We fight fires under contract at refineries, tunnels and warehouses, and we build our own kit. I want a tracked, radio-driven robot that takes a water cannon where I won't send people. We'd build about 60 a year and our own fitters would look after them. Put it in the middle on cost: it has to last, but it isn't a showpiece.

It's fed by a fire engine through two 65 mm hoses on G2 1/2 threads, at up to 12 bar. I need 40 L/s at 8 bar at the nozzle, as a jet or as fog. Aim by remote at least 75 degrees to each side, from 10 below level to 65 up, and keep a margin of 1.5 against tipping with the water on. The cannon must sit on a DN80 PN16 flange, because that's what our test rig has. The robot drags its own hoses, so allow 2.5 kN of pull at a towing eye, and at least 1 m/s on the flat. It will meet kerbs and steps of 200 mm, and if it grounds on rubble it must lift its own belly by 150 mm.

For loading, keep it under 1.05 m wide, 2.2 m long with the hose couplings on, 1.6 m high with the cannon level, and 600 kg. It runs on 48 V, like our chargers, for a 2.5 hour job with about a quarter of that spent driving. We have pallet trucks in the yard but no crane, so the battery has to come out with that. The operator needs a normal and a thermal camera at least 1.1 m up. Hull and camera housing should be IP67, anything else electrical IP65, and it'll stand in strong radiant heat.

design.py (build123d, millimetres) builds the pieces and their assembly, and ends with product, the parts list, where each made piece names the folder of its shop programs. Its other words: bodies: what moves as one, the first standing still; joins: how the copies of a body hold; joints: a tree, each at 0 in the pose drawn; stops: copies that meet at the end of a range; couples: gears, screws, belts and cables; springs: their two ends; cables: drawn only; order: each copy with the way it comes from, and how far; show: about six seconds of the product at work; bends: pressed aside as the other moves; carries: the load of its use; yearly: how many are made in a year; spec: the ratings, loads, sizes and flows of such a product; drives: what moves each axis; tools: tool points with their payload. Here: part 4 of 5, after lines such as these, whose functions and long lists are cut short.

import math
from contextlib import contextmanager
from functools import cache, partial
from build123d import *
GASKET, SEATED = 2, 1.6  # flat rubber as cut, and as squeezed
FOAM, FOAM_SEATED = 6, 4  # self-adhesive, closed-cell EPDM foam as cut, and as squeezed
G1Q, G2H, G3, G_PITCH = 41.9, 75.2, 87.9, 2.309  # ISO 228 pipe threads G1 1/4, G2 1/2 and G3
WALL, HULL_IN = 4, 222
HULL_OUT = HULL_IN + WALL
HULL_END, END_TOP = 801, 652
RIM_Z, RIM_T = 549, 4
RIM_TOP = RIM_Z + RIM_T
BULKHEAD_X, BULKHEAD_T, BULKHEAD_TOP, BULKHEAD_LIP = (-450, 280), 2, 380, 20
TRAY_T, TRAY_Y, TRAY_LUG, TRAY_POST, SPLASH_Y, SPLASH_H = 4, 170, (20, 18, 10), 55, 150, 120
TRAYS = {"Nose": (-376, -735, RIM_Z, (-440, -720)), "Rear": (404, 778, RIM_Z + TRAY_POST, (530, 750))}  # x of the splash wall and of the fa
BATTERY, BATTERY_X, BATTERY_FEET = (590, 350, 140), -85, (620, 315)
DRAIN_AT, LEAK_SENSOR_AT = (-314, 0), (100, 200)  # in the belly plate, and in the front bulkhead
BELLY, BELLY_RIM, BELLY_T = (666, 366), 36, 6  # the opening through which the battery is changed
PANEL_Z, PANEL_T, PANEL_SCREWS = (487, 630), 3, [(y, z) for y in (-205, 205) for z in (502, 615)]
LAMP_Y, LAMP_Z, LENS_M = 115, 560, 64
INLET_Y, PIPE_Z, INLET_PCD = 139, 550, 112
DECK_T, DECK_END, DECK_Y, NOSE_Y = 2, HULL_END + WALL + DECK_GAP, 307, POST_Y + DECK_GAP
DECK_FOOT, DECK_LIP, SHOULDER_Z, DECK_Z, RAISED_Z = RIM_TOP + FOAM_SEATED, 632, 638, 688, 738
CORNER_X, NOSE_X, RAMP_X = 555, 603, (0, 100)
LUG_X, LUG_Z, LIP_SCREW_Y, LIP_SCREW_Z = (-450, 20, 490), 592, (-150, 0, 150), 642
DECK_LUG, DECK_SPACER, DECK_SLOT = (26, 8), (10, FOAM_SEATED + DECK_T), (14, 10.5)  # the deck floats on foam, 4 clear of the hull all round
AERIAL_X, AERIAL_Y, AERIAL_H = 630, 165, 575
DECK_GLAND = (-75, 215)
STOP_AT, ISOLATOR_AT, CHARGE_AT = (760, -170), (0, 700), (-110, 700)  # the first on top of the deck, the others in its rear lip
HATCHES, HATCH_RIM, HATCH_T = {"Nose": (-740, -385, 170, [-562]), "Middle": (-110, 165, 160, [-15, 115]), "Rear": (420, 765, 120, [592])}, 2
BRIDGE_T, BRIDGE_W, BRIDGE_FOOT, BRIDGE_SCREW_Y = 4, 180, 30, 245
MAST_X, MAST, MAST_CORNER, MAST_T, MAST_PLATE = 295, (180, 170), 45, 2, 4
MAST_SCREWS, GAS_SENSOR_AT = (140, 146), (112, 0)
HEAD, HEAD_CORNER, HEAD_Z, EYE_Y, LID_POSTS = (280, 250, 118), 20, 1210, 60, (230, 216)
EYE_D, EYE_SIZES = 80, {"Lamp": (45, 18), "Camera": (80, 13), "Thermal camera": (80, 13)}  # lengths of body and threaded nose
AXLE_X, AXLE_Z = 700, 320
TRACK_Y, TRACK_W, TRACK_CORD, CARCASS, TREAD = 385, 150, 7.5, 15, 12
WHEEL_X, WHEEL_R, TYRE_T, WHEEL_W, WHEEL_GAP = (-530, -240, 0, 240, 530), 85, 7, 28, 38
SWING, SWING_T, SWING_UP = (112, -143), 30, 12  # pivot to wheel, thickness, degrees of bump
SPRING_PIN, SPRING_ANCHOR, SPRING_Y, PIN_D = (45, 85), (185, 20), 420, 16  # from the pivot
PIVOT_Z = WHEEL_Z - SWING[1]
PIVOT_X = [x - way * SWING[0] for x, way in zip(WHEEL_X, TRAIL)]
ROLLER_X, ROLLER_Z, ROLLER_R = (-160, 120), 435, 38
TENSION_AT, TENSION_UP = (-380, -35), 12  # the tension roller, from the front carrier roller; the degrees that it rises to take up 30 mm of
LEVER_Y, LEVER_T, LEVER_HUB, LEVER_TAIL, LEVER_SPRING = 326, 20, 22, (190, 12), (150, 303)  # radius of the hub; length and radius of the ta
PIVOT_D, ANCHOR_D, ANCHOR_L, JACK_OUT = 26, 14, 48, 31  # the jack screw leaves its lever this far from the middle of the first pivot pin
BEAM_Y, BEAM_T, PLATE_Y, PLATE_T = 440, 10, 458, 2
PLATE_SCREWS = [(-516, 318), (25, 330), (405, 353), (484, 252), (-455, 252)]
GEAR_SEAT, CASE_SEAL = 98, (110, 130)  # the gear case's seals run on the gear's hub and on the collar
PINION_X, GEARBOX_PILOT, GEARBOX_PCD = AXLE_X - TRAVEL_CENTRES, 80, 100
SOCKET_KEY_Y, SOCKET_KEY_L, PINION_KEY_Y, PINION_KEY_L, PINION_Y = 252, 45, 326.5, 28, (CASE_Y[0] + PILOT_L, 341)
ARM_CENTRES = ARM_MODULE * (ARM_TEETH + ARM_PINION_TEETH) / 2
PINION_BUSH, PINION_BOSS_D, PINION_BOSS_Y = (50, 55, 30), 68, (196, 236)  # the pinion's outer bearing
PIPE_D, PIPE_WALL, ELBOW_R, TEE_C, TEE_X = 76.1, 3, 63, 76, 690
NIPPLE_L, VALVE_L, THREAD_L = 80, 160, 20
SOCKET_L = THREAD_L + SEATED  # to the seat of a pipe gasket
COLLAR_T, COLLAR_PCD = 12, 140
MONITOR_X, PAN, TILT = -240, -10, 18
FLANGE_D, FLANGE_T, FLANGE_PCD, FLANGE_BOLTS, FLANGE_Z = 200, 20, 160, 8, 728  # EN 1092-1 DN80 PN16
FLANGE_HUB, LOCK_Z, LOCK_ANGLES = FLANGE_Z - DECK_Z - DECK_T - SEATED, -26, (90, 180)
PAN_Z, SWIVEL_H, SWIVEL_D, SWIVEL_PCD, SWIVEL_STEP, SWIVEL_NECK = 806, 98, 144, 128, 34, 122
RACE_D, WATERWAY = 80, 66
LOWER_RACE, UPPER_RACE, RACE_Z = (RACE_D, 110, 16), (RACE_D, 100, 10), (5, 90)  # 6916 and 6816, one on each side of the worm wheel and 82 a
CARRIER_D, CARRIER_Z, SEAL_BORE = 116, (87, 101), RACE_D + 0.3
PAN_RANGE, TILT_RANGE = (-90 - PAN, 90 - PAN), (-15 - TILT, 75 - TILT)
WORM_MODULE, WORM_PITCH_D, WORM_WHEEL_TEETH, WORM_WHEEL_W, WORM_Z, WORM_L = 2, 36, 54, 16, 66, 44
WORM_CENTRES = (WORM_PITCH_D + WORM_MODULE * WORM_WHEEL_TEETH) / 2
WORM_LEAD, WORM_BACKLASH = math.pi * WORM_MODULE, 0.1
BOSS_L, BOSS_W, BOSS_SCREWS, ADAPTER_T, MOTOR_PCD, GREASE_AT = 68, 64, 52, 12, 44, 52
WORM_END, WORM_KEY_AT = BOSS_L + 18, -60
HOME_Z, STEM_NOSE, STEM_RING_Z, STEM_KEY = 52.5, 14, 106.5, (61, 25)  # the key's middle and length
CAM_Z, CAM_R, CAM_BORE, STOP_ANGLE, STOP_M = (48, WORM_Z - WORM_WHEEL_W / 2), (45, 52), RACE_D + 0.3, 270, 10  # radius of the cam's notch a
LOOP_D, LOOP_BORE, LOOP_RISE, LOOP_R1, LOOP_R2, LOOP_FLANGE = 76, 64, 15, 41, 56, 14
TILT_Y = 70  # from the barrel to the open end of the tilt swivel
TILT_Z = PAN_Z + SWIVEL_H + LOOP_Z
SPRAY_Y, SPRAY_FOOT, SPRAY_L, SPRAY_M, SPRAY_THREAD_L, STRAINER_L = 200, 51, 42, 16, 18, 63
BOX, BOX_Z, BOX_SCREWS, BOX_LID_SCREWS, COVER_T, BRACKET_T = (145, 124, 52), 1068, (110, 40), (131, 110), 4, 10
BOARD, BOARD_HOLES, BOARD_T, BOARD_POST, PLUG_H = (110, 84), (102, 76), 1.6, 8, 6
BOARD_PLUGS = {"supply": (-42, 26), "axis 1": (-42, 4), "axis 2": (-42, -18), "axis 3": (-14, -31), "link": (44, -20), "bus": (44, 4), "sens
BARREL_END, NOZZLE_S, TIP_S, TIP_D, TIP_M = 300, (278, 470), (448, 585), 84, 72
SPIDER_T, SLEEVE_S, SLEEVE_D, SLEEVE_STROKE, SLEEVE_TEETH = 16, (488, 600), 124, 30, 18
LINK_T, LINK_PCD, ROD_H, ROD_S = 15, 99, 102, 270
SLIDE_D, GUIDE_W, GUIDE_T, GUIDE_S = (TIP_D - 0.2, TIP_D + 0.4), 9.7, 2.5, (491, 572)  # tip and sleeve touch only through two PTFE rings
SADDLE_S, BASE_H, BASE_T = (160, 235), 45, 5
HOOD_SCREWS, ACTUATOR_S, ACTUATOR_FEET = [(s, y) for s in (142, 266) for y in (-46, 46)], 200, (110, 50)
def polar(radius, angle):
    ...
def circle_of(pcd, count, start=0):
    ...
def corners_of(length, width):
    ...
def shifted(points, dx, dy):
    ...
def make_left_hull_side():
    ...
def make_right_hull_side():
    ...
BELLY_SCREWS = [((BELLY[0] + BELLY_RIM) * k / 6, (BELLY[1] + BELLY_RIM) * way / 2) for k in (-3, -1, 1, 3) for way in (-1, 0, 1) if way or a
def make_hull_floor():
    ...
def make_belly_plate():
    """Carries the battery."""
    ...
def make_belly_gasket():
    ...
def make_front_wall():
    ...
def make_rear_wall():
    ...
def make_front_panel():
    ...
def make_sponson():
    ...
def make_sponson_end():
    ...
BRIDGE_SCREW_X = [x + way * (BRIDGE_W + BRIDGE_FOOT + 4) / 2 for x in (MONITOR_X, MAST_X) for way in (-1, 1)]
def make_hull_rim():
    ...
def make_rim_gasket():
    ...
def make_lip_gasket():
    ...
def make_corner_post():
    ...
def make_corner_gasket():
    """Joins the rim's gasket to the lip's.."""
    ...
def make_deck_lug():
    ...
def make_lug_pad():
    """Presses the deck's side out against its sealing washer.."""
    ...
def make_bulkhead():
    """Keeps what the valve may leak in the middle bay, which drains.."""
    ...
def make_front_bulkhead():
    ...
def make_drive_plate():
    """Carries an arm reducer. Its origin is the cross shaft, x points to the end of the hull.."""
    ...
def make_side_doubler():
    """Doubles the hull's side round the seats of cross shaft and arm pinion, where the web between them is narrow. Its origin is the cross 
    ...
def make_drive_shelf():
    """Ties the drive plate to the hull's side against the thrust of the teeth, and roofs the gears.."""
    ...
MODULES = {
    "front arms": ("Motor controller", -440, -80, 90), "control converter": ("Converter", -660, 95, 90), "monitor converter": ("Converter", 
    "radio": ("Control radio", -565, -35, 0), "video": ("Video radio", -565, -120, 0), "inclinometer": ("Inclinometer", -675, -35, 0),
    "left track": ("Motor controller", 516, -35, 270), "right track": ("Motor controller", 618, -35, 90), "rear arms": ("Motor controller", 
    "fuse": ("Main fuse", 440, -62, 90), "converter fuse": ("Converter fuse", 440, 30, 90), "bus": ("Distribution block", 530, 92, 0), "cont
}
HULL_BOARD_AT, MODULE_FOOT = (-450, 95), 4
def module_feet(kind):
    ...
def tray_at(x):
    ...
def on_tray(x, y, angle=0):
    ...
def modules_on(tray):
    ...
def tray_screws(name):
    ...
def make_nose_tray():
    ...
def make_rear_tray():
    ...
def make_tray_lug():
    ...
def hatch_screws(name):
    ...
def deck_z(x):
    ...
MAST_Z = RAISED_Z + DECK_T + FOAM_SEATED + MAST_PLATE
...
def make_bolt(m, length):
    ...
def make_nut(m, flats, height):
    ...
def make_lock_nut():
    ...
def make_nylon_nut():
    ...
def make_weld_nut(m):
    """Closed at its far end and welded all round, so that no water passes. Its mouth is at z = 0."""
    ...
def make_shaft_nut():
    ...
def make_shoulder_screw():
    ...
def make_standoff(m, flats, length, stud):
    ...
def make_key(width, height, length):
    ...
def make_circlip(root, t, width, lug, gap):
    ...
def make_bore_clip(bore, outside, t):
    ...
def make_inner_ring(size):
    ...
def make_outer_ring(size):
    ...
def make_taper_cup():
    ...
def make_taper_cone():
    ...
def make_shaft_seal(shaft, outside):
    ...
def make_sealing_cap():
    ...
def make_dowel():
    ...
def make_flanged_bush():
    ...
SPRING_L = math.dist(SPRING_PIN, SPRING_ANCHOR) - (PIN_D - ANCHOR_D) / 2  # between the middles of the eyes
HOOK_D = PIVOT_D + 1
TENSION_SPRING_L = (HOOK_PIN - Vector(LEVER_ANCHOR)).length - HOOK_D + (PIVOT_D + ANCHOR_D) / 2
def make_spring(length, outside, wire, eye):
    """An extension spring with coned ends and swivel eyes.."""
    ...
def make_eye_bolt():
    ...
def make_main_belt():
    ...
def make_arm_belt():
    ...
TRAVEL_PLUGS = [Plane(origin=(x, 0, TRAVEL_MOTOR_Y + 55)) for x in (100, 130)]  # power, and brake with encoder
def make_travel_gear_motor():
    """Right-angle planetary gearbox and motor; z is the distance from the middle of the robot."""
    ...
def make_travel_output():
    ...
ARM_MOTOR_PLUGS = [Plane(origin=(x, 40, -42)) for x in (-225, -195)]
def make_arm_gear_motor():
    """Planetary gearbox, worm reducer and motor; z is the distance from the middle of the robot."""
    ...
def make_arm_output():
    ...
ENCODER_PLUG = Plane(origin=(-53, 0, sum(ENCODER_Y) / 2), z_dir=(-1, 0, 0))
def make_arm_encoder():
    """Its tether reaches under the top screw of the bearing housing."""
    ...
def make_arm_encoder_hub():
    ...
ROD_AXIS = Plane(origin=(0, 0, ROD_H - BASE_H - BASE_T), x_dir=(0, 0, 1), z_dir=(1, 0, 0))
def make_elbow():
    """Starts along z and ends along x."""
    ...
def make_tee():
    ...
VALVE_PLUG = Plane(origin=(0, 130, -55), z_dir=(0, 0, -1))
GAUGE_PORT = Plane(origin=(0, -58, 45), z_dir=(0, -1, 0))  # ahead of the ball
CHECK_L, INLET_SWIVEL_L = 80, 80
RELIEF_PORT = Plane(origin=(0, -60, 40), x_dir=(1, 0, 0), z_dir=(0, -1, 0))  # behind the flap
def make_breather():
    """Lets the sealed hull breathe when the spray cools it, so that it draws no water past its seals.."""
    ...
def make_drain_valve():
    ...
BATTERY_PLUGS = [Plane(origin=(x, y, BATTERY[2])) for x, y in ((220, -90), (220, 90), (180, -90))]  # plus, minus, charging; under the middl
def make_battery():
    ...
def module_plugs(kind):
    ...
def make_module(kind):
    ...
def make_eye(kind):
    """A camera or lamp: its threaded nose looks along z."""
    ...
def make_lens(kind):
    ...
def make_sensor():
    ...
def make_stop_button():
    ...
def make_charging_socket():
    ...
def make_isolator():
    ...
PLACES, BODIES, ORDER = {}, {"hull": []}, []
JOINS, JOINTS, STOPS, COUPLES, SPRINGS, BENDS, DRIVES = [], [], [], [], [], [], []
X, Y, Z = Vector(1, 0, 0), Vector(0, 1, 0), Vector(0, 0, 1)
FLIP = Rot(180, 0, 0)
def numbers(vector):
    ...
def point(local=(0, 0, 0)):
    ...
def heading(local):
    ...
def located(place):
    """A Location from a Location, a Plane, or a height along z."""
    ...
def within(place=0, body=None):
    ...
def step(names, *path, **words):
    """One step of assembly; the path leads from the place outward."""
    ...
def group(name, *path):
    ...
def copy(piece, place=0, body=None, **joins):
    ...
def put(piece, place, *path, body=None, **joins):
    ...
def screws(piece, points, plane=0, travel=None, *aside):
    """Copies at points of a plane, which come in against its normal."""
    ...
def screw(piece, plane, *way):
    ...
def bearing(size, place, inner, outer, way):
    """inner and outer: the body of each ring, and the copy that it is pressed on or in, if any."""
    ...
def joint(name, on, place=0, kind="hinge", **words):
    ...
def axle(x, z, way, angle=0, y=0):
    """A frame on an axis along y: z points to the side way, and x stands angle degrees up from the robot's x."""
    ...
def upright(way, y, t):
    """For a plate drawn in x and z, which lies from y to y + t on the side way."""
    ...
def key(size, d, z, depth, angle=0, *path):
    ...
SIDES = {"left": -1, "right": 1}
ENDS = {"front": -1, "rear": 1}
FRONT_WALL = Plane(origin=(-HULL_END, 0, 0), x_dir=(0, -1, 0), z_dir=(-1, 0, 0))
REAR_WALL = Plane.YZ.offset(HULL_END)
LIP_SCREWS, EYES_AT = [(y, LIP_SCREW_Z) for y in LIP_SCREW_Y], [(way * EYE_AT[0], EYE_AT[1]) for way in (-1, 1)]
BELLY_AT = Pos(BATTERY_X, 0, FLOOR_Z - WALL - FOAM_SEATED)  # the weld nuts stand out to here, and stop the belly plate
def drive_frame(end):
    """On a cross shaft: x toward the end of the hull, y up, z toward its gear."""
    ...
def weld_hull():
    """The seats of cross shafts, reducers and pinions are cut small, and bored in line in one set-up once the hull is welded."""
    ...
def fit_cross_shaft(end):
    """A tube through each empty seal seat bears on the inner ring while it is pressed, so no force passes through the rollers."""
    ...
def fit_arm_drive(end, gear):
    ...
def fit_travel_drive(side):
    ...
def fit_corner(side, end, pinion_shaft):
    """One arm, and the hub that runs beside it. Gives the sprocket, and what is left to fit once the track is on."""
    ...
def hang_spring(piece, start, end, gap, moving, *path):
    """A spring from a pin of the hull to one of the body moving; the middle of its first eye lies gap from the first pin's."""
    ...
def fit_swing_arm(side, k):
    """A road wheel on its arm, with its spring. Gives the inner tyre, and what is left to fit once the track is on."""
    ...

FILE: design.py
def fit_tensioner(side, pivot_pins):
    """Gives the pin of the tension roller."""
    way, body, flange = SIDES[side], f"{side} tensioner", LEVER_T / 2
    out = Z * -way
    with within(axle(ROLLER_X[0], ROLLER_Z, -1, 0, -way * LEVER_Y), body):
        joint(body, "hull", FLIP, range=[0, TENSION_UP], after={f"{side} swing arm {k + 1}": SWING_UP for k in range(len(WHEEL_X))})
        with group(body, out * 160):
            lever = put("Tension lever", 0)
            put("Flanged bush", flange, Z * 15, press=lever)
            put("Flanged bush", Pos(0, 0, -flange) * FLIP, -Z * 15, press=lever)
            with within(Plane(origin=Vector(TENSION_AT) - out * flange, z_dir=out)):
                pin = put("Tension pin", 0, Z * 30, press=lever)
                put("Circlip 20", -1.35, -Z * 10, snap=pin)
            with within(JACK), group(f"{side} jack screw", Z * 85):
                jack = put("Bolt M10x90", JACK_OUT - PIVOT_D / 2 - HEXAGON[10][1])
                put("Nut M10", 0, -Z * 90)
            put("Spring anchor", Plane(origin=Vector(LEVER_ANCHOR) + out * flange, z_dir=-out), out * 55)
            hang_spring("Tension spring", *[p + out * (LEVER_SPRING[1] - LEVER_Y) for p in (HOOK_PIN, Vector(LEVER_ANCHOR))], (HOOK_D - PIVOT_D) / 2, body, out * -35)
    STOPS.extend({"joint": body, "at": at, "between": pair} for at, pair in ((0, [jack, pivot_pins[0]]), (TENSION_UP, [lever, pivot_pins[2]])))
    return pin


def fit_post(piece, x, z, way):
    with within(axle(x, z, way)):
        post = put(piece, HULL_OUT, Z * 240)
        screw("Cap screw M12x25", Pos(0, 0, HULL_IN) * FLIP, 27, X * 35)
    return post


def fit_running_gear(side, corners):
    way = SIDES[side]
    out, face = Y * way, lambda y: axle(0, 0, way, 0, y)
    on_face = lambda points: [(x, -way * z) for x, z in points]
    sprockets, outer_rims = zip(*corners)
    pivot_pins = [fit_post("Pivot pin", x, PIVOT_Z, way) for x in PIVOT_X]
    rollers = {f"{side} top roller {k + 1}": (x, ROLLER_Z, "hull", fit_post(piece, x, ROLLER_Z, way)) for k, (piece, x) in enumerate(zip(("Lever axle", "Roller axle"), ROLLER_X))}
    rollers[f"{side} tension roller"] = (ROLLER_X[0] + TENSION_AT[0], ROLLER_Z + TENSION_AT[1], f"{side} tensioner", fit_tensioner(side, pivot_pins))
    tyres, outer_wheels, springs = zip(*[fit_swing_arm(side, k) for k in range(len(WHEEL_X))])
    followers = {f"{side} idler": sprockets[0], **{f"{side} road wheel {k + 1}": tyre for k, tyre in enumerate(tyres)}}
    with group(f"{side} belt", out * 160):  # pushed on endless, with the rollers on its lugs and the free swing arms raised
        track = put("Main belt", Plane.XZ.offset(-way * TRACK_Y))
        for body, (x, z, on, _) in rollers.items():
            joint(body, on, axle(x, z, -1, 0, -way * TRACK_Y))
            followers[body] = put("Top roller", axle(x, z, way, 0, TRACK_Y), -Z * 30, out * 130, body=body)
    BENDS.append([track, followers[f"{side} tension roller"]])
    COUPLES.extend({"follows": body, "drive": f"{side} track", "between": [wheel, sprockets[1]], "belt": track} for body, wheel in followers.items())
    for x, z, on, pin in rollers.values():
        put("Circlip 20", axle(x, z, way, 0, ROLLER_Y[1] + 0.1), out * 30, body=on, snap=pin)
    for fit in outer_rims + outer_wheels:
        fit()
    with group(f"{side} track beam", out * 60):
        beam = put("Track beam", upright(way, BEAM_Y, BEAM_T))
        for x in (-AXLE_X, AXLE_X):
            put("Flanged bush", axle(x, AXLE_Z, way, 0, BEAM_Y) * FLIP, out * -15, press=beam)
    screws("Button screw M10x25", on_face([(x, PIVOT_Z) for x in PIVOT_X]), face(BEAM_Y + BEAM_T))
    for fit in springs:
        fit()
    screws("Plate spacer", on_face(PLATE_SCREWS), face(BEAM_Y + BEAM_T), 10)
    put("Side plate", upright(way, PLATE_Y, PLATE_T), out * 20)
    screws("Button screw M6x20", on_face(PLATE_SCREWS), face(PLATE_Y + PLATE_T))

def fit_eye(piece, plane, wall):
    """A camera or lamp on its gasket behind the plane, and its bezel in front of the wall."""
    with within(plane):
        with group(f"{piece} {len(PLACES.get(piece, [])) + 1}", -Z * 30, Y * 200):
            step([copy(piece, -SEATED), copy(f"{piece} lens", -SEATED)])
            put("Eye gasket", -SEATED, Z * 25)
        put("Bezel", wall, Z * 15)


def fit_board(plane):
    with within(plane):
        screws("Board standoff", corners_of(*BOARD_HOLES), 0, 50)
        put("Driver board", BOARD_POST, Z * 60)
        screws("Cap screw M3x6", corners_of(*BOARD_HOLES), BOARD_POST + BOARD_T, 45)


def fit_battery():
    under = Pos(0, 0, -BELLY_T) * FLIP
    with within(BELLY_AT):
        with group("battery", -Z * 160):
            put("Belly plate", -BELLY_T)
            screw("Drain valve", Pos(DRAIN_AT) * under, 15)
            put("Gland nut", Pos(DRAIN_AT), Z * 15)
            put("Battery", 0, Z * 20)
            screws("Sealing screw M8x20", corners_of(*BATTERY_FEET), under)
            screws("Nylon nut M8", corners_of(*BATTERY_FEET), 4, 215)
        screws("Button screw M8x16", BELLY_SCREWS, under)


LEAK_SENSOR = Plane(origin=(BULKHEAD_X[0], *LEAK_SENSOR_AT), x_dir=Z, z_dir=-X).location


def fit_nose():
    with within(FRONT_WALL):
        put("Front panel", WALL, Z * 20)
        screws("Button screw M6x16", PANEL_SCREWS, WALL + PANEL_T)
        for y in (-LAMP_Y, LAMP_Y):
            fit_eye("Lamp", Pos(y, LAMP_Z), WALL + PANEL_T)
    with within(LEAK_SENSOR):
        put("Leak sensor", 0, Z * 20)
        put("Gland nut", Pos(0, 0, -BULKHEAD_T) * FLIP, -Z * 30, X * 500)


def fit_tray(name):
    z = TRAYS[name][2]
    if z > RIM_Z:
        screws("Tray standoff", tray_screws(name), RIM_Z, 12)
    with group(f"{name.lower()} tray", Z * 200):
        put(f"{name} tray", 0)
        for kind, place in modules_on(name):
            with within(place):
                put(kind, 0, Z * 50)
                screws("Cap screw M4x8", module_feet(kind), MODULE_FOOT)
        if tray_at(HULL_BOARD_AT[0]) == name:
            fit_board(on_tray(*HULL_BOARD_AT))
    screws("Button screw M6x12", tray_screws(name), z + TRAY_T)


VALVE_AT = Plane(origin=(VALVE_X, 0, PIPE_Z), x_dir=(0, 0, -1), z_dir=(1, 0, 0)).location


def fit_nipple(name, place, *path, **joins):
    with within(place), group(name, *path):
        nipple = put("Valve nipple", 0, **joins)
        put("Union nut", Pos(0, 0, NIPPLE_L + SEATED) * FLIP, -Z * 110)
    return nipple


def fit_pipes():
    """The pipework is tacked in its own hull with the unions tight, and then welded on the bench."""
    along = lambda x, way=1, y=0: Plane(origin=(x, y, PIPE_Z), x_dir=Y, z_dir=X * way)
    with group("pipework", Z * 15, -X * 12, Z * 205):
        tee = put("Tee", along(TEE_X, -1))
        for way in SIDES.values():
            elbow = put("Elbow", Plane(origin=(TEE_X, way * TEE_C, PIPE_Z), x_dir=X, z_dir=Y * way), Y * 20 * way, weld=tee)
            put("Inlet flange", along(HULL_END, -1, way * INLET_Y), X * 20, weld=elbow)
        pipe = put("Main pipe", along(PIPE_X[0]), -X * 20, weld=tee)
        fit_nipple("inlet union", along(PIPE_X[0], -1), Z * 20, weld=pipe)
        put("Union gasket", along(PIPE_X[0] - NIPPLE_L, -1), -X * 30)
        with within(VALVE_AT):
            valve = [copy("Valve"), copy("Valve ball", 0, "valve")]
            step(valve, -Z * 30)
            screw("Pressure transmitter", GAUGE_PORT, 15)
        with group("riser", -X * 30):
            nipple = fit_nipple("outlet union", along(MONITOR_X + ELBOW_R))
            put("Union gasket", along(MONITOR_X + ELBOW_R + NIPPLE_L), X * 30)
            elbow = put("Elbow", Plane(origin=(MONITOR_X + ELBOW_R, 0, PIPE_Z), x_dir=Z, z_dir=-X), -X * 20, weld=nipple)
            riser = put("Riser", Pos(MONITOR_X, 0, RISER_Z), Z * 20, weld=elbow)
            put("Riser collar", Pos(MONITOR_X, 0, DECK_Z - BRIDGE_T - COLLAR_T), Z * 70, weld=riser)
    joint("valve", "hull", VALVE_AT * Rot(-90, 0, 0), range=[0, 90])
    DRIVES.append({"joint": "valve", "by": valve, "rated": 60, "peak": 80, "speed": 10, "brake": True})  # it has no brake: the gearing locks itself
    for way in SIDES.values():
        with within(along(HULL_END + WALL, 1, way * INLET_Y)):
            screws("Sealing screw M8x16", circle_of(INLET_PCD, 4, 45))
            put("Pipe gasket", -WALL - SOCKET_L, Z * 30)
            put("Check valve", 0, Z * 30)
            screw("Relief valve", RELIEF_PORT.location * Rot(0, 0, 90 + 90 * way), 20)
            put("Pipe gasket", CHECK_L - SOCKET_L, Z * 30)
            put("Inlet swivel", CHECK_L, Z * 30)
            with within(CHECK_L + INLET_SWIVEL_L), group(f"hose coupling {1 + (way > 0)}", Z * 30):
                put("Hose coupling", 0)
                put("Pipe gasket", SOCKET_L - GASKET, -Z * 30)


PANEL_UNITS = {"Stop button": Pos(*STOP_AT, RAISED_Z + DECK_T), **{name: Plane.YZ.offset(DECK_END + DECK_T).location * Pos(at) for name, at in (("Isolator", ISOLATOR_AT), ("Charging socket", CHARGE_AT))}}
SEALING_WASHER_T = 2


def fasten_deck(points, plane):
    with within(plane):
        screws("Deck spacer", points, -DECK_SPACER[1], 12)
        screws("Sealing washer M6", points, 0, 5)
        screws("Button screw M6x16", points, SEALING_WASHER_T)


def fit_deck():
    """The deck slides down over strips of thin PTFE sheet laid on the upright foam; they are then drawn out from below."""
    for piece, x, feet in (("Monitor bridge", MONITOR_X, BRIDGE_SCREW_X[:2]), ("Mast bridge", MAST_X, BRIDGE_SCREW_X[2:])):
        with within(Pos(x, 0)), group(piece.lower(), Z * 200):
            part = put(piece, 0)
            if x == MAST_X:
                step([copy("Clinch standoff M6x10", Pos(*at, RAISED_Z - BRIDGE_T), press=part) for at in corners_of(*MAST_SCREWS)], -Z * 15)
        screws("Cap screw M8x16", [(x, y) for x in feet for y in (-BRIDGE_SCREW_Y, BRIDGE_SCREW_Y)], RIM_TOP + BRIDGE_T)
    with group("deck", Z * 480):
        top = put("Deck top", 0)
        raised = put("Raised deck", 0, X * 20, weld=top)
        for side, way in SIDES.items():
            wall = put(f"{side.title()} deck side", 0, Y * 100 * way, weld=[top, raised])
            for end, out, roof in (("nose", -X, top), ("tail", X, raised)):
                put(f"{side.title()} {end} corner", 0, (Y * way + out) * 60, weld=[roof, wall])
            put("Aerial", Pos(AERIAL_X, way * AERIAL_Y, RAISED_Z + DECK_T), Z * 20)
            put("Aerial nut", Pos(AERIAL_X, way * AERIAL_Y, RAISED_Z) * FLIP, -Z * 20)
        put("Mast gasket", Pos(MAST_X, 0, RAISED_Z + DECK_T), Z * 20, glue=raised)
        for name in HATCHES:
            step([copy("Clinch standoff M5x6", Pos(x, y, deck_z(x)), press=top if x < RAMP_X[0] else raised) for x, y in hatch_screws(name)], -Z * 10)
            put(f"{name} hatch gasket", 0, Z * 70, glue=raised if name == "Rear" else top)
        put("Ramp gasket", 0, Z * 70, glue=raised)
        put("Gland M20", Pos(*DECK_GLAND, DECK_Z + DECK_T), Z * 15)
        put("Gland nut", Pos(*DECK_GLAND, DECK_Z) * FLIP, -Z * 15)
        for piece, place in PANEL_UNITS.items():
            with within(place):
                put(piece, 0, Z * 55)
                put("Panel nut", Pos(0, 0, -DECK_T) * FLIP, -Z * 48)
    for way in (-1, 1):
        fasten_deck([(x, -way * LUG_Z) for x in LUG_X], axle(0, 0, way, 0, DECK_Y + DECK_T))
    for wall in (FRONT_WALL, REAR_WALL):
        fasten_deck(LIP_SCREWS, wall.offset(DECK_END + DECK_T - HULL_END))
    for name in HATCHES:
        put(f"{name} hatch", 0, Z * 70)
        step([copy("Sealing screw M5x10", Pos(x, y, deck_z(x) + DECK_T + FOAM_SEATED + HATCH_T)) for x, y in hatch_screws(name)], Z * 12)
    with within(Pos(MONITOR_X, 0, DECK_Z + DECK_T)):
        screws("Sealing washer M8", circle_of(COLLAR_PCD, 4, 45), 0, 5)
        screws("Button screw M8x20", circle_of(COLLAR_PCD, 4, 45), SEALING_WASHER_T)
    with within(Pos(MONITOR_X, 0, FLANGE_Z)):
        put("Riser gasket", DECK_Z + DECK_T - FLANGE_Z, Z * 45)
        put("Deck flange", 0, Z * 45)
        for angle in LOCK_ANGLES:
            screw("Set screw M8x12", Plane(origin=(*polar(G3 / 2 + 12, angle), LOCK_Z), z_dir=(*polar(1, angle), 0)), 50)
        put("Flange gasket", 0, Z * 10)


HEAD_FLOOR = HEAD_Z + MAST_PLATE
CAMERAS = [Plane(origin=(MAST_T - HEAD[0] / 2, y, HEAD_FLOOR + HEAD[2] / 2), x_dir=-Y, z_dir=-X) for y in (-EYE_Y, EYE_Y)]


def fit_mast():
    with within(Pos(MAST_X, 0)):
        with group("mast", Z * 600):
            foot = put("Mast foot", MAST_Z - MAST_PLATE)
            front = put("Mast half", MAST_Z, -X * 100, weld=foot)
            back = put("Mast half", Pos(0, 0, MAST_Z) * Rot(0, 0, 180), X * 100, weld=[foot, front])
            floor = put("Head floor", HEAD_Z, Z * 20, weld=[front, back])
            face = put("Head front", HEAD_FLOOR, Z * 20, weld=floor)
            put("Head back", Pos(0, 0, HEAD_FLOOR) * Rot(0, 0, 180), Z * 130, weld=[floor, face])
            for piece, plane in zip(("Thermal camera", "Camera"), CAMERAS):
                fit_eye(piece, plane, MAST_T)
            put("Gas sensor", Pos(*GAS_SENSOR_AT, HEAD_FLOOR), Z * 140)
            put("Gland nut", Pos(*GAS_SENSOR_AT, HEAD_Z) * FLIP, -Z * 15)
            screws("Lid standoff", corners_of(*LID_POSTS), HEAD_FLOOR, 130)
            screws("Sealing screw M5x12", corners_of(*LID_POSTS), Pos(0, 0, HEAD_Z) * FLIP)
            with within(HEAD_FLOOR + HEAD[2]), group("head lid", Z * 20):
                lid = put("Head lid", 0)
                put("Head gasket", -FOAM, -Z * 10, glue=lid)
            screws("Sealing screw M5x12", corners_of(*LID_POSTS), HEAD_FLOOR + HEAD[2] + MAST_PLATE)
        for way in (-1, 1):
            screws("Sealing screw M6x12", [p for p in corners_of(*MAST_SCREWS) if p[1] * way > 0], MAST_Z, 14, Y * 70 * way)


MONITOR = Pos(MONITOR_X, 0) * Rot(0, 0, PAN)
PAN_SWIVEL = Plane(origin=(0, 0, PAN_Z), x_dir=Y, z_dir=Z).location
TILT_SWIVEL = Plane(origin=(0, -TILT_Y, TILT_Z), x_dir=-X, z_dir=-Y).location
BARREL = Pos(0, 0, TILT_Z) * Rot(0, TILT - 90, 0)
BASE = BARREL * Plane(origin=(BASE_H, 0, 0), x_dir=Z, z_dir=X).location
HOOD = BASE * Pos(0, 0, BASE_T)
BRACKET = Plane.YZ.offset(BOSS_L + ADAPTER_T).location
CONTROL_BOX = Plane(origin=(BOSS_L + ADAPTER_T + BRACKET_T, 0, BOX_Z), x_dir=Z, z_dir=X).location
HOME_SWITCH = Plane(origin=(-SWIVEL_D / 2, 0, HOME_Z), z_dir=-X).location


def motor_end(way, out):
    """On the worm's axis, out mm beyond the end way of its boss: z outward, y along the swivel's axis."""
    return Plane(origin=(WORM_CENTRES, way * (BOSS_L + out), WORM_Z), x_dir=X * -way, z_dir=Y * way).location


def fit_swivel(name, stem_name, stem_body, way, ends, rating):
    """Builds a worm-driven swivel on its stem. The motor stands at the end way of the boss.
    At 12 bar the pan's races carry 5.2 and 7.6 kN, and the lower one 6 kN of thrust; their static ratings are 20 and 12 kN."""
    worm_body = f"{name} worm"
    with within(0, "pan"):
        with group(f"{name} housing", Z * 120):
            housing = put("Swivel housing", 0)
            bearing("6916", RACE_Z[0], [stem_body, stem_name], ["pan"], Z * 100)
            put("Snap ring 110", RACE_CLIP, Z * 85, snap=housing)
        with within(0, stem_body):
            put("Wheel spacer", RACE_CLIP, Z * 100)
            key("6x6x25", RACE_D, STEM_KEY[0], 3.5, 180, Z * 70)
            cam = put(f"{name.title()} cam", CAM_Z[0], Z * 70)
            wheel = put("Worm wheel", WORM_Z, Z * 60)
            put("Circlip 80", WORM_Z + WORM_WHEEL_W / 2, Z * 45, snap=stem_name)
        with group(f"{name} upper race", Z * 30):
            carrier = put("Race carrier", CARRIER_Z[0])
            bearing("6816", RACE_Z[1], [stem_body, stem_name], ["pan", carrier], Z * 15)
        put("O-ring 74", STEM_RING_Z, Z * 15, body=stem_body)
        stop = screw("Cap screw M10x25", STOP_SEAT)
        STOPS.extend({"joint": name, "at": at, "between": [stop, cam] if name == "pan" else [cam, stop]} for at in ends)
        screw("Home switch", HOME_SWITCH, 35)
        screw("Thin nut M8x1", HOME_SWITCH, 16)
        worm_frame = Plane(origin=(WORM_CENTRES, 0, WORM_Z), x_dir=-X, z_dir=Y * -way).location
        with within(worm_frame):
            joint(worm_body, "pan")
            worm = copy("Worm", 0, worm_body)
            step([worm], -Z * 165, lead=round(WORM_LEAD, 4), at=point())
            bearing("6004", -BOSS_L, [worm_body, worm], ["pan", housing], -Z * 20)
            bearing("6004", BOSS_L - 12, [worm_body, worm], ["pan", housing], Z * 45)
            put("Worm cap", BOSS_L, Z * 30)
            screws("Cap screw M5x12", corners_of(BOSS_SCREWS, BOSS_SCREWS), BOSS_L + COVER_T)
            with within(WORM_END, worm_body), group(f"{name} knob", Z * 15):
                put("Star knob", 4)
                put("Thin nut M8", 0, -Z * 18)  # jams the knob, which is turned both ways
            with group(f"{name} motor", -Z * 40):
                unit = [copy(f"{name.title()} motor", -BOSS_L - ADAPTER_T), copy(f"{name.title()} motor shaft", -BOSS_L - ADAPTER_T, worm_body)]
                step(unit)
                with within(0, worm_body):
                    key("4x4x16", 12, WORM_KEY_AT, 2.5)
                put("Motor adapter", Pos(0, 0, -BOSS_L) * FLIP, Z * 40)
                screws("Cap screw M5x16", circle_of(MOTOR_PCD, 4), -BOSS_L - 5.5)
        screws("Grease nipple", [(y, WORM_Z) for y in (-GREASE_AT, GREASE_AT)], Plane.YZ.offset(WORM_CENTRES + BOSS_W / 2), 10)
    COUPLES.append({"follows": worm_body, "drive": name, "ratio": WORM_WHEEL_TEETH * (1 if name == "pan" else -1), "between": [worm, wheel]})
    DRIVES.append({"joint": name, "by": unit, **rating, "brake": True})  # it has no brake: the worm locks itself


def fit_cover(place, length, used):
    with within(place, "pan"):
        screws(f"Cap screw M5x{length - 5}", ADAPTER_SCREWS, 0, COVER_L + length)
        with group(f"motor cover {used + 1}", Z * 170):
            put("Motor cover", 0)
            for k, plane in enumerate(COVER_GLANDS):
                screw("Gland M20" if k == used else "Blanking plug", plane, 10)
                put("Gland nut", plane.offset(-SHELL).location * FLIP * Rot(0, 0, 30), plane.z_dir * -14, -Y * plane.origin.Y, -Z * COVER_L)
        screws(f"Cap screw M5x{length}", COVER_SCREWS, COVER_FLANGE, COVER_L + length)


PAN_COVER, TILT_COVER = PAN_SWIVEL * motor_end(-1, ADAPTER_T + BRACKET_T), TILT_SWIVEL * motor_end(1, ADAPTER_T)


def fit_monitor():
    flange_z = FLANGE_Z + SEATED
    with group("pan stem", Z * 30):
        flange = put("Monitor flange", Pos(0, 0, flange_z) * Rot(0, 0, -PAN))
        stem_name = put("Pan stem", PAN_SWIVEL, Z * 20, weld=flange)
    screws("Bolt M16x40", circle_of(FLANGE_PCD, FLANGE_BOLTS, 22.5 - PAN), flange_z + FLANGE_T)
    joint("pan", "hull", PAN_Z, range=list(PAN_RANGE))
    with within(PAN_SWIVEL):
        fit_swivel("pan", stem_name, "hull", -1, PAN_RANGE, {"rated": 34, "peak": 41, "speed": 25})  # 1.6 N m at 230 rpm and 2.4 A through 54:1, 40 % efficient; the bridge gives 2.9 A at most
    with within(0, "pan"):
        put("Monitor loop", PAN_Z + SWIVEL_H, Z * 25)
        screws("Cap screw M6x25", circle_of(SWIVEL_PCD, 4, 45), PAN_Z + SWIVEL_H + LOOP_FLANGE)
    joint("tilt", "pan", BARREL * Rot(-90, 0, 0), range=list(TILT_RANGE))
    with within(0, "tilt"), group("barrel", Y * 20, -X * 300):
        stem_name = put("Tilt stem", TILT_SWIVEL)
        with within(BARREL):
            elbow = put("Barrel elbow", Plane(origin=(0, -ELBOW_R, 0), x_dir=Z, z_dir=Y), Y * 20, weld=stem_name)
            barrel = put("Barrel", ELBOW_R, Z * 20, weld=elbow)
            saddles = [put("Saddle", Pos(0, 0, s) * Rot(0, 0, -90), X * 40, weld=barrel) for s in SADDLE_S]
        with within(BASE):
            put("Actuator base", 0, Z * 20, weld=saddles)
        with within(TILT_SWIVEL):
            fit_swivel("tilt", stem_name, "tilt", 1, TILT_RANGE, {"rated": 75, "peak": 90, "speed": 11})  # 3.5 N m at 100 rpm and 2.4 A through 54:1
        fit_cover(TILT_COVER, 25, 1)
    with within(0, "pan"):
        screws("Cap screw M6x25", circle_of(SWIVEL_PCD, 4, 45), TILT_SWIVEL * Pos(0, 0, SWIVEL_H + LOOP_FLANGE))
        with within(Pos(0, -SPRAY_Y, TILT_Z + SPRAY_FOOT)):
            put("Spray tube", 0, Z * 20)
            put("Strainer", SPRAY_L, Z * 20)
            put("Spray tube", SPRAY_L + STRAINER_L, Z * 20)
            with within(2 * SPRAY_L + STRAINER_L), group("spray head", Z * 20):
                put("Spray head", 0)
                for seat in SPRAY_SEATS:
                    screw("Spray nozzle", seat, 10)
        with group("control box", X * 170):
            put("Box bracket", BRACKET)
            with within(CONTROL_BOX):
                put("Control box", 0, Z * 20)
                screws("Cap screw M5x16", corners_of(*BOX_SCREWS), Pos(0, 0, -BRACKET_T) * FLIP)
                fit_board(BOX_FLOOR)
                for plane in BOX_GLANDS + SWITCH_GLANDS:
                    screw("Gland M20" if plane in BOX_GLANDS else "Gland M12", plane, 10)
                with group("box lid", Z * 20):
                    lid = put("Box lid", BOX_LID_TOP - COVER_T)
                    put("Box gasket", BOX_LID_TOP - COVER_T - FOAM, -Z * 10, glue=lid)
                    step([copy("Lid spacer", Pos(*at, BOX[2])) for at in corners_of(*BOX_LID_SCREWS)], -Z * 10)
                screws("Cap screw M4x16", corners_of(*BOX_LID_SCREWS), BOX_LID_TOP)
                screw("Gland M20", Pos(*BOX_LID_GLAND, BOX_LID_TOP), 10)
    fit_cover(PAN_COVER, 35, 0)


def fit_nozzle():
    link = SLEEVE_S[0] - LINK_T
    with within(HOOD, "tilt"):
        unit = [copy("Actuator"), copy("Actuator rod", ROD_AXIS, "sleeve")]
        step(unit, Z * 20)
        screws("Cap screw M5x10", shifted(corners_of(*ACTUATOR_FEET), ACTUATOR_S, 0), 5)
        with group("actuator hood", Z * 120):
            put("Actuator hood", 0)
            screw("Gland M20", HOOD_GLAND, 10)
            put("Gland nut", HOOD_GLAND.offset(-SHELL).location * FLIP, -Y * 30, -X * 40, -Z * 80)
        screws("Tapping screw", [(s, -y) for s, y in HOOD_SCREWS], Pos(0, 0, -BASE_T) * FLIP, 110)
    with within(BARREL, "tilt"):
        joint("sleeve", "tilt", SLEEVE_S[0], "slide", range=[0, SLEEVE_STROKE])
        put("Push rod", Pos(ROD_H, 0, ROD_S), Z * 80, body="sleeve")
        with group("nozzle", Z * 30):
            put("Nozzle body", NOZZLE_S[0])
            put("Pipe gasket", BARREL_END + SEATED - GASKET, -Z * 30)
            with group("baffle and tip", Z * 45):
                tip = put("Nozzle tip", TIP_S[0])
                put("O-ring 78", TIP_RING_S, Z * 45)
                put("Tip guide ring", GUIDE_S[1] + 0.1, Z * 20, snap=tip)
                with within(0, "sleeve"), group("pattern sleeve", -Z * 160):
                    sleeve = put("Pattern sleeve", SLEEVE_S[0])
                    put("Sleeve guide ring", GUIDE_S[0] + 0.1, -Z * 20, snap=sleeve)
                    put("Sleeve link", link, -Z * 20)
                    screws("Cap screw M5x25", circle_of(LINK_PCD, 4, 45), Pos(0, 0, link) * FLIP)
                put("Tip gasket", NOZZLE_S[1] + SEATED - GASKET, -Z * 30)
                put("Spider", TIP_S[0] - SPIDER_T, -Z * 20)
                put("Baffle", TIP_S[0], Z * 170)
        with within(0, "sleeve"):
            screw("Button screw M8x25", Pos(ROD_H, 0, SLEEVE_S[0]))
    STOPS.extend({"joint": "sleeve", "at": at, "between": unit[::-1]} for at in (0, SLEEVE_STROKE))
    DRIVES.append({"joint": "sleeve", "by": unit, "rated": 500, "peak": 700, "speed": 6, "brake": True})  # it has no brake: the lead screw locks itself


weld_hull()
ARM_GEARS = {end: fit_cross_shaft(end) for end in ENDS}
PINION_SHAFTS = {side: fit_travel_drive(side) for side in SIDES}
for end in ENDS:
    fit_arm_drive(end, ARM_GEARS[end])
for side in SIDES:
    fit_running_gear(side, [fit_corner(side, end, PINION_SHAFTS[side]) for end in ENDS])
fit_nose()
fit_battery()
fit_pipes()
for name in TRAYS:
    fit_tray(name)
fit_deck()
fit_mast()
with within(MONITOR):
    fit_monitor()
    fit_nozzle()


# ---------------------------------------------------------------- cables

def route(d, *corners, body="hull"):
    """Points and directions of a cable that runs from corner to corner, bent to 3.5 diameters."""
    corners = [Vector(c) for c in corners]
    ways = [(b - a).normalized() for a, b in zip(corners, corners[1:])]
    through = [(corners[0], ways[0])]
    for corner, before, after in zip(corners[1:], ways, ways[1:]):
        back = 3.5 * d * math.tan(math.radians(before.get_angle(after) / 2))
        through += [(corner - before * back, before), (corner + after * back, after)]
    through.append((corners[-1], ways[-1]))
    return [[body, point(at), heading(way)] for k, (at, way) in enumerate(through) if k == 0 or (at - through[k - 1][0]).length > 0.5]


def cable(d, through, finish="black rubber"):
    CABLES.append({"d": d, "finish": finish, "through": through})


def mouth(place, height, way=1, body="pan"):
    """The end of a plug or gland, for a cable that leaves it (way 1) or enters it (way -1)."""
    with within(place):
        return [body, point((0, 0, height)), heading(Z * way)]


def port(name, k):
    kind, *at = MODULES[name]
    return tip(on_tray(*at) * module_plugs(kind)[k].location, 8)


def board_port(name):
    return tip(on_tray(*HULL_BOARD_AT) * Pos(BOARD_PLUGS[name]), BOARD_POST + BOARD_T + PLUG_H)


def tip(place, height):
    return (located(place) * Pos(0, 0, height)).position


LOOM_Y, LOOM_Z, LOOM_PITCH, LOOM_DROP = 182, 490, 12, {"Nose": -385, "Rear": 404}  # a loom three cables wide runs along each side of the hull
lanes = {-1: 0, 1: 0}


def rise(d, start, *via):
    """From a plug on a tray up over the units, and level through the points via."""
    z = TRAYS[tray_at(start.X)][2] + 58 + 3.8 * d
    return [start, *[Vector(x, y, z) for x, y in ((start.X, start.Y), *via)]]


def lay(d, start, *tail, finish="black rubber"):
    """A cable from a plug on a tray to a point above the first of tail, and on through these."""
    cable(d, route(d, *rise(d, start, tuple(tail[0])[:2]), *tail), finish)


def loom(d, way, start, end):
    """A cable's route through the next lane on the side way. Each end is a plug on a tray, or a list of points from a plug toward the loom."""
    row, column = divmod(lanes[way], 3)
    lanes[way] += 1
    y, z, legs = way * (LOOM_Y + LOOM_PITCH * column), LOOM_Z - LOOM_PITCH * row, []
    for leg in (start, end):
        leg = rise(d, leg) if isinstance(leg, Vector) else [Vector(p) for p in leg]
        x = min(max(leg[-1].X, LOOM_DROP["Nose"] - LOOM_PITCH * row), LOOM_DROP["Rear"] + LOOM_PITCH * row)
        over = Vector(x, y, leg[-1].Z)
        legs.append([*leg, *([over] if (over - leg[-1]).length > 5 * d else []), (x, y, z)])
    return route(d, *legs[0], *legs[1][::-1])


def lay_power_cables():
    red = "red rubber"
    plus, minus, charging = ([tip(BELLY_AT * plane.location, up) for up in (12, 55)] for plane in BATTERY_PLUGS)
    cable(10, loom(10, -1, plus, port("fuse", 0)), red)
    for start, aside in ((port("fuse", 1), -5.2), (port("contactor", 3), 5.2)):
        end = tip(PANEL_UNITS["Isolator"], -47) + Y * aside
        cable(10, route(10, start, (start.X, start.Y, end.Z), end - X * 45, end), red)
    lay(10, port("contactor", 0), port("bus", 5), finish=red)
    cable(10, loom(10, 1, minus, port("bus", 0)))
    cable(8, loom(8, -1, charging, [tip(PANEL_UNITS["Charging socket"], back) for back in (-47, -90)]))
    for name, k in (("left track", 3), ("right track", 4), ("rear arms", 6)):
        lay(10, port("bus", k), port(name, 0))
    cable(10, loom(10, 1, port("bus", 2), port("front arms", 0)))
    lay(5, port("contactor", 2), port("converter fuse", 0), finish=red)
    for start, k, finish in ((port("converter fuse", 1), 0, red), (port("bus", 1), 1, "black rubber")):
        cable(5, loom(5, 1, start, port("monitor converter", k)), finish)
        lay(5, port("monitor converter", k), port("control converter", k), finish=finish)
    lay(5, port("control converter", 3), board_port("supply"))
    lay(5, port("control converter", 2), port("video", 0))
    for side, way in SIDES.items():
        for plane, k, d in zip(TRAVEL_PLUGS, (4, 5), (10, 6)):
            at = tip(axle(PINION_X, AXLE_Z, way, 180) * plane.location, 6)
            lay(d, port(f"{side} track", k), at + Y * 40 * way, at)
    for end, way in ENDS.items():
        for plane, k, d in zip(ARM_MOTOR_PLUGS, (4, 5), (8, 6)):
            at = tip(drive_frame(end) * Pos(0, ARM_CENTRES) * plane.location, 12)
            lay(d, port(f"{end} arms", k), (at.X, -way * LOOM_Y, at.Z), at)
        at = tip(drive_frame(end) * Rot(0, 180, 0) * ENCODER_PLUG.location, 12)
        lay(5, port(f"{end} arms", 3), (way * 600, at.Y, 440), (way * 788, at.Y, 440), (way * 788, at.Y, AXLE_Z), at)


def lay_control_cables():
    """Gives the link cable, as far as the deck."""
    grey, under_mast = "grey rubber", 620
    for start, end in ((board_port("bus"), port("front arms", 2)), (port("front arms", 1), port("inclinometer", 0)), (port("inclinometer", 1), port("radio", 0)),
                       (port("rear arms", 1), port("right track", 2)), (port("right track", 1), port("left track", 2))):
        lay(5, start, end, finish=grey)
    cable(5, loom(5, -1, port("radio", 1), port("rear arms", 2)), grey)
    lay(5, board_port("link"), port("monitor converter", 3), finish=grey)
    link = loom(10, 1, port("monitor converter", 3), [(*DECK_GLAND, DECK_Z + DECK_T + up) for up in (24, -40)])
    sensor = Vector(MAST_X + GAS_SENSOR_AT[0], 0, HEAD_FLOOR + 53)
    cable(5, loom(5, 1, port("left track", 1), [sensor, sensor + Z * 30, (MAST_X + 25, 0, sensor.Z + 30), (MAST_X + 25, 0, under_mast)]), grey)
    cable(6, loom(6, 1, board_port("axis 1"), [tip(VALVE_AT * VALVE_PLUG.location, out) for out in (12, 40)]))
    cable(5, loom(5, -1, board_port("sensor 1"), [tip(VALVE_AT * GAUGE_PORT.location, 50)]))
    at = tip(LEAK_SENSOR, 53)
    lay(5, board_port("sensor 2"), (at.X - 30, LOOM_Y, at.Z), at - X * 30, at)
    for y, aside in ((-LAMP_Y, -3), (LAMP_Y, 3)):
        at = Vector(SEATED + EYE_SIZES["Lamp"][0] + 8 - HULL_END, y, LAMP_Z)
        lay(5, board_port("axis 2") + Y * aside, at + X * 20, at)
    stop = lambda x, y: [tip(PANEL_UNITS["Stop button"] * Pos(x, y), back) for back in (-47, -66)]
    cable(5, loom(5, -1, board_port("axis 3"), stop(-4, 4)))
    cable(5, loom(5, -1, port("monitor converter", 2), stop(-2, -5)))
    coil, (end, below) = port("contactor", 1), stop(5, 1)
    cable(4, route(4, coil, (coil.X, coil.Y, below.Z), below, end))
    for start, way in ((port("radio", 2), 1), (port("video", 3), -1)):
        cable(4, loom(4, way, start, [(AERIAL_X, way * AERIAL_Y, RAISED_Z + DECK_T - down) for down in (14, 50)]))
    for k, plane, x in zip((2, 1), CAMERAS, (-14, -4)):
        at = tip(Pos(MAST_X, 0) * plane.location, -SEATED - EYE_SIZES["Camera"][0] - 8)
        cable(5, loom(5, -1, port("video", k), [at, (MAST_X + x, at.Y * 0.9, at.Z), (MAST_X + x, at.Y / 2, under_mast)]))
    return link


def lay_monitor_cables(from_hull):
    box = [CONTROL_BOX * plane.location for plane in BOX_GLANDS]
    lid = CONTROL_BOX * Pos(*BOX_LID_GLAND, BOX_LID_TOP)
    hung = lambda *rows: [["pan", point(at), heading(Vector(way).normalized())] for at, way in rows]
    on_deck = [["hull", list(at), numbers(Vector(way).normalized())] for at, way in (((-62, 172, 760), (0.3, -1, 0)), ((-22, 40, 708), (0, -1, -0.1)), ((-60, -48, 704), (-1, -0.3, 0)), ((-112, -52, 765), (0, 0, 1)))]
    with within(MONITOR):
        cable(10, from_hull + on_deck + [mouth(box[2], 24, -1), mouth(box[2], -7, -1)], "#9a9ca0 rubber")
        cable(10, [mouth(lid, -7), mouth(lid, 24), *hung(((270, 15, 1000), (1, 0.2, -0.75)), ((335, 45, 925), (0, 0.3, -1)), ((290, 68, 888), (-1, 0.1, 0.35))),
                   mouth(PAN_COVER * COVER_GLANDS[0].location, 24, -1), mouth(PAN_COVER * COVER_GLANDS[0].location, -7, -1)])
        gland = TILT_COVER * COVER_GLANDS[1].location
        cable(10, [mouth(gland, -7), mouth(gland, 24), *hung(((-190, -165, 950), (0, 0.6, 1)), ((-110, -60, 1014), (1, 0.3, 0)), ((10, -45, 1014), (1, 0.1, 0)), ((52, -30, 966), (0, 0.4, -1)), ((85, -12, 928), (1, 0.4, 0))),
                   mouth(box[1], 24, -1), mouth(box[1], -7, -1)])
        gland = HOOD * HOOD_GLAND.location
        cable(10, [mouth(gland, -7, 1, "tilt"), mouth(gland, 24, 1, "tilt"), ["tilt", point((-262, -125, 1170)), heading(Vector(-0.45, 0, -1).normalized())],
                   *hung(((-255, -110, 950), (0.4, 0.1, -1)), ((-120, -90, 862), (1, 0, 0)), ((30, -92, 862), (1, 0.1, 0)), ((112, -20, 880), (0.2, 1, 0.5))), mouth(box[0], 24, -1), mouth(box[0], -7, -1)])
        for swivel, plane, *rows in ((PAN_SWIVEL, SWITCH_GLANDS[0], ((40, -116, 896), (1, 0, 0.2)), ((112, -118, 990), (0.15, 0, 1))), (TILT_SWIVEL, SWITCH_GLANDS[1])):
            gland = CONTROL_BOX * plane.location
            cable(4, [mouth(swivel * HOME_SWITCH, 14), *hung(*rows), mouth(gland, 19, -1), mouth(gland, -6, -1)])
        with within(CONTROL_BOX):
            for plane, name in zip(BOX_GLANDS + SWITCH_GLANDS, ("axis 2", "axis 1", "supply", "sensor 1", "sensor 2")):
                x, y = BOARD_PLUGS[name]
                cable(3, route(3, tip(plane, 0), tip(plane, -10), (x, y, BOX_GLAND_Z), (x, y, BOX_FLOOR + BOARD_POST + BOARD_T + PLUG_H), body="pan"))
            x, y = BOARD_PLUGS["axis 3"]
            cable(3, route(3, (*BOX_LID_GLAND, BOX_LID_TOP), (*BOX_LID_GLAND, BOX_GLAND_Z + 2), (x, y, BOX_GLAND_Z), (x, y, BOX_FLOOR + BOARD_POST + BOARD_T + PLUG_H), body="pan"))


CABLES = []
lay_power_cables()
lay_monitor_cables(lay_control_cables())


def copies(name, piece):
    return [place * piece for place in PLACES[name]]


if __name__ == "__main__":
    assembly = Compound(children=[
        *copies("Hull floor", make_hull_floor()),  # Hull floor
        *copies("Left hull side", make_left_hull_side()),  # Left hull side
        *copies("Right hull side", make_right_hull_side()),  # Right hull side
        *copies("Front wall", make_front_wall()),  # Front wall
        *copies("Rear wall", make_rear_wall()),  # Rear wall
        *copies("Weld nut M8", make_weld_nut(8)),  # Weld nut M8
        *copies("Weld nut M6", make_weld_nut(6)),  # Weld nut M6
        *copies("Weld nut M16", make_weld_nut(16)),  # Weld nut M16
        *copies("Bulkhead", make_bulkhead()),  # Bulkhead
        *copies("Front bulkhead", make_front_bulkhead()),  # Front bulkhead
        *copies("Tray lug", make_tray_lug()),  # Tray lug
        *copies("Side doubler", make_side_doubler()),  # Side doubler
        *copies("Drive plate", make_drive_plate()),  # Drive plate
        *copies("Drive shelf", make_drive_shelf()),  # Drive shelf
        *copies("Pinion boss", make_pinion_boss()),  # Pinion boss
        *copies("Sponson", make_sponson()),  # Sponson
        *copies("Sponson end", make_sponson_end()),  # Sponson end
        *copies("Hull rim", make_hull_rim()),  # Hull rim
        *copies("Deck lug", make_deck_lug()),  # Deck lug
        *copies("Lug pad", make_lug_pad()),  # Lug pad
        *copies("Corner post", make_corner_post()),  # Corner post

        *copies("Rim gasket", make_rim_gasket()),  # Rim gasket
        *copies("Corner gasket", make_corner_gasket()),  # Corner gasket
        *copies("Lip gasket", make_lip_gasket()),  # Lip gasket
        *copies("Belly gasket", make_belly_gasket()),  # Belly gasket
        *copies("Eye bolt", make_eye_bolt()),  # Eye bolt
        *copies("Breather", make_breather()),  # Breather
        *copies("Bearing housing", make_bearing_housing()),  # Bearing housing
        *copies("Shaft seal", make_shaft_seal(50, 72)),  # Shaft seal
        *copies("Bearing 22210 inner ring", make_inner_ring("22210")),  # Bearing 22210 inner ring
        *copies("Bearing 22210 outer ring", make_outer_ring("22210")),  # Bearing 22210 outer ring
        *copies("Cap screw M8x20", make_cap_screw(8, 20)),  # Cap screw M8x20
        *copies("Cap screw M8x16", make_cap_screw(8, 16)),  # Cap screw M8x16
        *copies("Arm gear", make_arm_gear()),  # Arm gear
        *copies("Arm encoder", make_arm_encoder()),  # Arm encoder
        *copies("Arm encoder hub", make_arm_encoder_hub()),  # Arm encoder hub
        *copies("Cross shaft", make_cross_shaft()),  # Cross shaft
        *copies("Travel gear motor", make_travel_gear_motor()),  # Travel gear motor
        *copies("Travel output", make_travel_output()),  # Travel output
        *copies("Dowel", make_dowel()),  # Dowel
        *copies("Key 8x7x45", make_key(8, 7, SOCKET_KEY_L)),  # Key 8x7x45
        *copies("Key 8x7x28", make_key(8, 7, PINION_KEY_L)),  # Key 8x7x28
        *copies("Pinion shaft", make_pinion_shaft()),  # Pinion shaft
        *copies("Pinion housing", make_pinion_housing()),  # Pinion housing
        *copies("Bearing 6006 inner ring", make_inner_ring("6006")),  # Bearing 6006 inner ring
        *copies("Bearing 6006 outer ring", make_outer_ring("6006")),  # Bearing 6006 outer ring
        *copies("Cap screw M10x30", make_cap_screw(10, 30)),  # Cap screw M10x30
        *copies("Arm gear motor", make_arm_gear_motor()),  # Arm gear motor
        *copies("Arm output", make_arm_output()),  # Arm output
        *copies("Arm pinion", make_arm_pinion()),  # Arm pinion
        *copies("Pinion bush", make_ring(*PINION_BUSH, 0.3, 0.5)),  # Pinion bush
        *copies("Sealing cap", make_sealing_cap()),  # Sealing cap
        *copies("Cap screw M10x25", make_cap_screw(10, 25)),  # Cap screw M10x25
        *copies("Arm plate", make_arm_plate()),  # Arm plate
        *copies("Arm boss", make_arm_boss()),  # Arm boss
        *copies("Arm standoff", make_standoff(6, 10, CORE_T, 8)),  # Arm standoff
        *copies("Arm core", make_arm_core()),  # Arm core
        *copies("Tip axle", make_tip_axle()),  # Tip axle
        *copies("Washer M10", make_ring(10.5, 20, 2)),  # Washer M10
        *copies("Button screw M10x20", make_button_screw(10, 20)),  # Button screw M10x20
        *copies("Tip wheel", make_tip_wheel()),  # Tip wheel
        *copies("Bearing 3204 inner ring", make_inner_ring("3204")),  # Bearing 3204 inner ring
        *copies("Bearing 3204 outer ring", make_outer_ring("3204")),  # Bearing 3204 outer ring
        *copies("Bore circlip 47", make_bore_clip(41, 49.5, 1.75)),  # Bore circlip 47
        *copies("Circlip 20", make_circlip(19, 1.2, 2.6, 4, 3.6)),  # Circlip 20
        *copies("Seal sleeve", make_seal_sleeve()),  # Seal sleeve
        *copies("Track hub", make_track_hub()),  # Track hub
        *copies("Taper cup", make_taper_cup()),  # Taper cup
        *copies("Taper cone", make_taper_cone()),  # Taper cone
        *copies("Cone spacer", make_cone_spacer()),  # Cone spacer
        *copies("Root pulley", make_root_pulley()),  # Root pulley
        *copies("Circlip 90", make_circlip(86.5, 3, 8.2, 8.8, 10)),  # Circlip 90
        *copies("Shaft nut", make_shaft_nut()),  # Shaft nut
        *copies("Arm belt", make_arm_belt()),  # Arm belt
        *copies("Arm cheek", make_arm_cheek()),  # Arm cheek
        *copies("Cheek ring", make_cheek_ring()),  # Cheek ring
        *copies("Countersunk screw M4x12", make_countersunk_screw(4, 12)),  # Countersunk screw M4x12
        *copies("Bearing 6819 inner ring", make_inner_ring("6819")),  # Bearing 6819 inner ring
        *copies("Bearing 6819 outer ring", make_outer_ring("6819")),  # Bearing 6819 outer ring
        *copies("Key 10x8x22", make_key(10, 8, 22)),  # Key 10x8x22
        *copies("Button screw M6x12", make_button_screw(6, 12)),  # Button screw M6x12
        *copies("Key 10x8x63", make_key(10, 8, 63)),  # Key 10x8x63
        *copies("Sprocket rim", make_sprocket_rim()),  # Sprocket rim
        *copies("Sprocket", make_sprocket()),  # Sprocket
        *copies("Key 10x8x32", make_key(10, 8, 32)),  # Key 10x8x32
        *copies("Travel gear", make_travel_gear()),  # Travel gear
        *copies("Gear case", make_gear_case()),  # Gear case
        *copies("Countersunk screw M5x12", make_countersunk_screw(5, 12)),  # Countersunk screw M5x12
        *copies("Travel pinion", make_travel_pinion()),  # Travel pinion
        *copies("Circlip 30", make_circlip(28.6, 1.5, 3.5, 5, 4.5)),  # Circlip 30
        *copies("Gear case lid", make_gear_case_lid()),  # Gear case lid
        *copies("Case seal", make_shaft_seal(*CASE_SEAL)),  # Case seal
        *copies("Countersunk screw M4x16", make_countersunk_screw(4, 16)),  # Countersunk screw M4x16
        *copies("Sealing screw M6x8", make_button_screw(6, 8)),  # Sealing screw M6x8
        *copies("Pivot pin", make_pivot_pin()),  # Pivot pin
        *copies("Cap screw M12x25", make_cap_screw(12, 25)),  # Cap screw M12x25
        *copies("Swing arm", make_swing_arm()),  # Swing arm
        *copies("Flanged bush", make_flanged_bush()),  # Flanged bush
        *copies("Spring pin", make_spring_pin()),  # Spring pin
        *copies("Circlip 16", make_circlip(15.2, 1, 2.2, 3.7, 3)),  # Circlip 16
        *copies("Road wheel", make_road_wheel()),  # Road wheel
        *copies("Tyre", make_tyre()),  # Tyre
        *copies("Shoulder screw", make_shoulder_screw()),  # Shoulder screw
        *copies("Washer M16", make_ring(17, 30, 3)),  # Washer M16
        *copies("Lock nut M16", make_lock_nut()),  # Lock nut M16
        *copies("Spring", make_spring(SPRING_L, 36, 6, PIN_D)),  # Spring
        *copies("Roller axle", make_roller_axle()),  # Roller axle
        *copies("Lever axle", make_lever_axle()),  # Lever axle
        *copies("Tension lever", make_tension_lever()),  # Tension lever
        *copies("Tension pin", make_tension_pin()),  # Tension pin
        *copies("Tension spring", make_spring(TENSION_SPRING_L, 34, 3.5, HOOK_D)),  # Tension spring
        *copies("Bolt M10x90", make_bolt(10, 90)),  # Bolt M10x90
        *copies("Nut M10", make_nut(10, *HEXAGON[10][::2])),  # Nut M10
        *copies("Cap screw M10x16", make_cap_screw(10, 16)),  # Cap screw M10x16
        *copies("Top roller", make_top_roller()),  # Top roller
        *copies("Track beam", make_track_beam()),  # Track beam
        *copies("Spring anchor", make_spring_anchor()),  # Spring anchor
        *copies("Button screw M10x25", make_button_screw(10, 25)),  # Button screw M10x25
        *copies("Main belt", make_main_belt()),  # Main belt
        *copies("Plate spacer", make_ring(6.4, 12, PLATE_Y - BEAM_Y - BEAM_T)),  # Plate spacer
        *copies("Side plate", make_side_plate()),  # Side plate
        *copies("Button screw M6x20", make_button_screw(6, 20)),  # Button screw M6x20
        *copies("Nose tray", make_nose_tray()),  # Nose tray
        *copies("Rear tray", make_rear_tray()),  # Rear tray
        *copies("Tray standoff", make_standoff(6, 10, TRAY_POST, 8)),  # Tray standoff
        *copies("Motor controller", make_module("Motor controller")),  # Motor controller
        *copies("Cap screw M4x8", make_cap_screw(4, 8)),  # Cap screw M4x8
        *copies("Converter", make_module("Converter")),  # Converter
        *copies("Control radio", make_module("Control radio")),  # Control radio
        *copies("Video radio", make_module("Video radio")),  # Video radio
        *copies("Inclinometer", make_module("Inclinometer")),  # Inclinometer
        *copies("Main fuse", make_module("Main fuse")),  # Main fuse
        *copies("Contactor", make_module("Contactor")),  # Contactor
        *copies("Distribution block", make_module("Distribution block")),  # Distribution block
        *copies("Converter fuse", make_module("Converter fuse")),  # Converter fuse
        *copies("Board standoff", make_standoff(3, 5.5, BOARD_POST, 5)),  # Board standoff
        *copies("Driver board", make_driver_board()),  # Driver board
        *copies("Cap screw M3x6", make_cap_screw(3, 6)),  # Cap screw M3x6
        *copies("Front panel", make_front_panel()),  # Front panel
        *copies("Button screw M6x16", make_button_screw(6, 16)),  # Button screw M6x16
        *copies("Lamp", make_eye("Lamp")),  # Lamp
        *copies("Lamp lens", make_lens("Lamp")),  # Lamp lens
        *copies("Eye gasket", make_eye_gasket()),  # Eye gasket
        *copies("Bezel", make_bezel()),  # Bezel
        *copies("Stop button", make_stop_button()),  # Stop button
        *copies("Panel nut", make_nut(22, 27, 4)),  # Panel nut
        *copies("Charging socket", make_charging_socket()),  # Charging socket
        *copies("Isolator", make_isolator()),  # Isolator
        *copies("Belly plate", make_belly_plate()),  # Belly plate
        *copies("Drain valve", make_drain_valve()),  # Drain valve
        *copies("Leak sensor", make_sensor()),  # Leak sensor
        *copies("Battery", make_battery()),  # Battery
        *copies("Sealing screw M8x20", make_button_screw(8, 20)),  # Sealing screw M8x20
        *copies("Nylon nut M8", make_nylon_nut()),  # Nylon nut M8
        *copies("Button screw M8x16", make_button_screw(8, 16)),  # Button screw M8x16
        *copies("Tee", make_tee()),  # Tee
        *copies("Elbow", make_elbow()),  # Elbow
        *copies("Inlet flange", make_inlet_flange()),  # Inlet flange
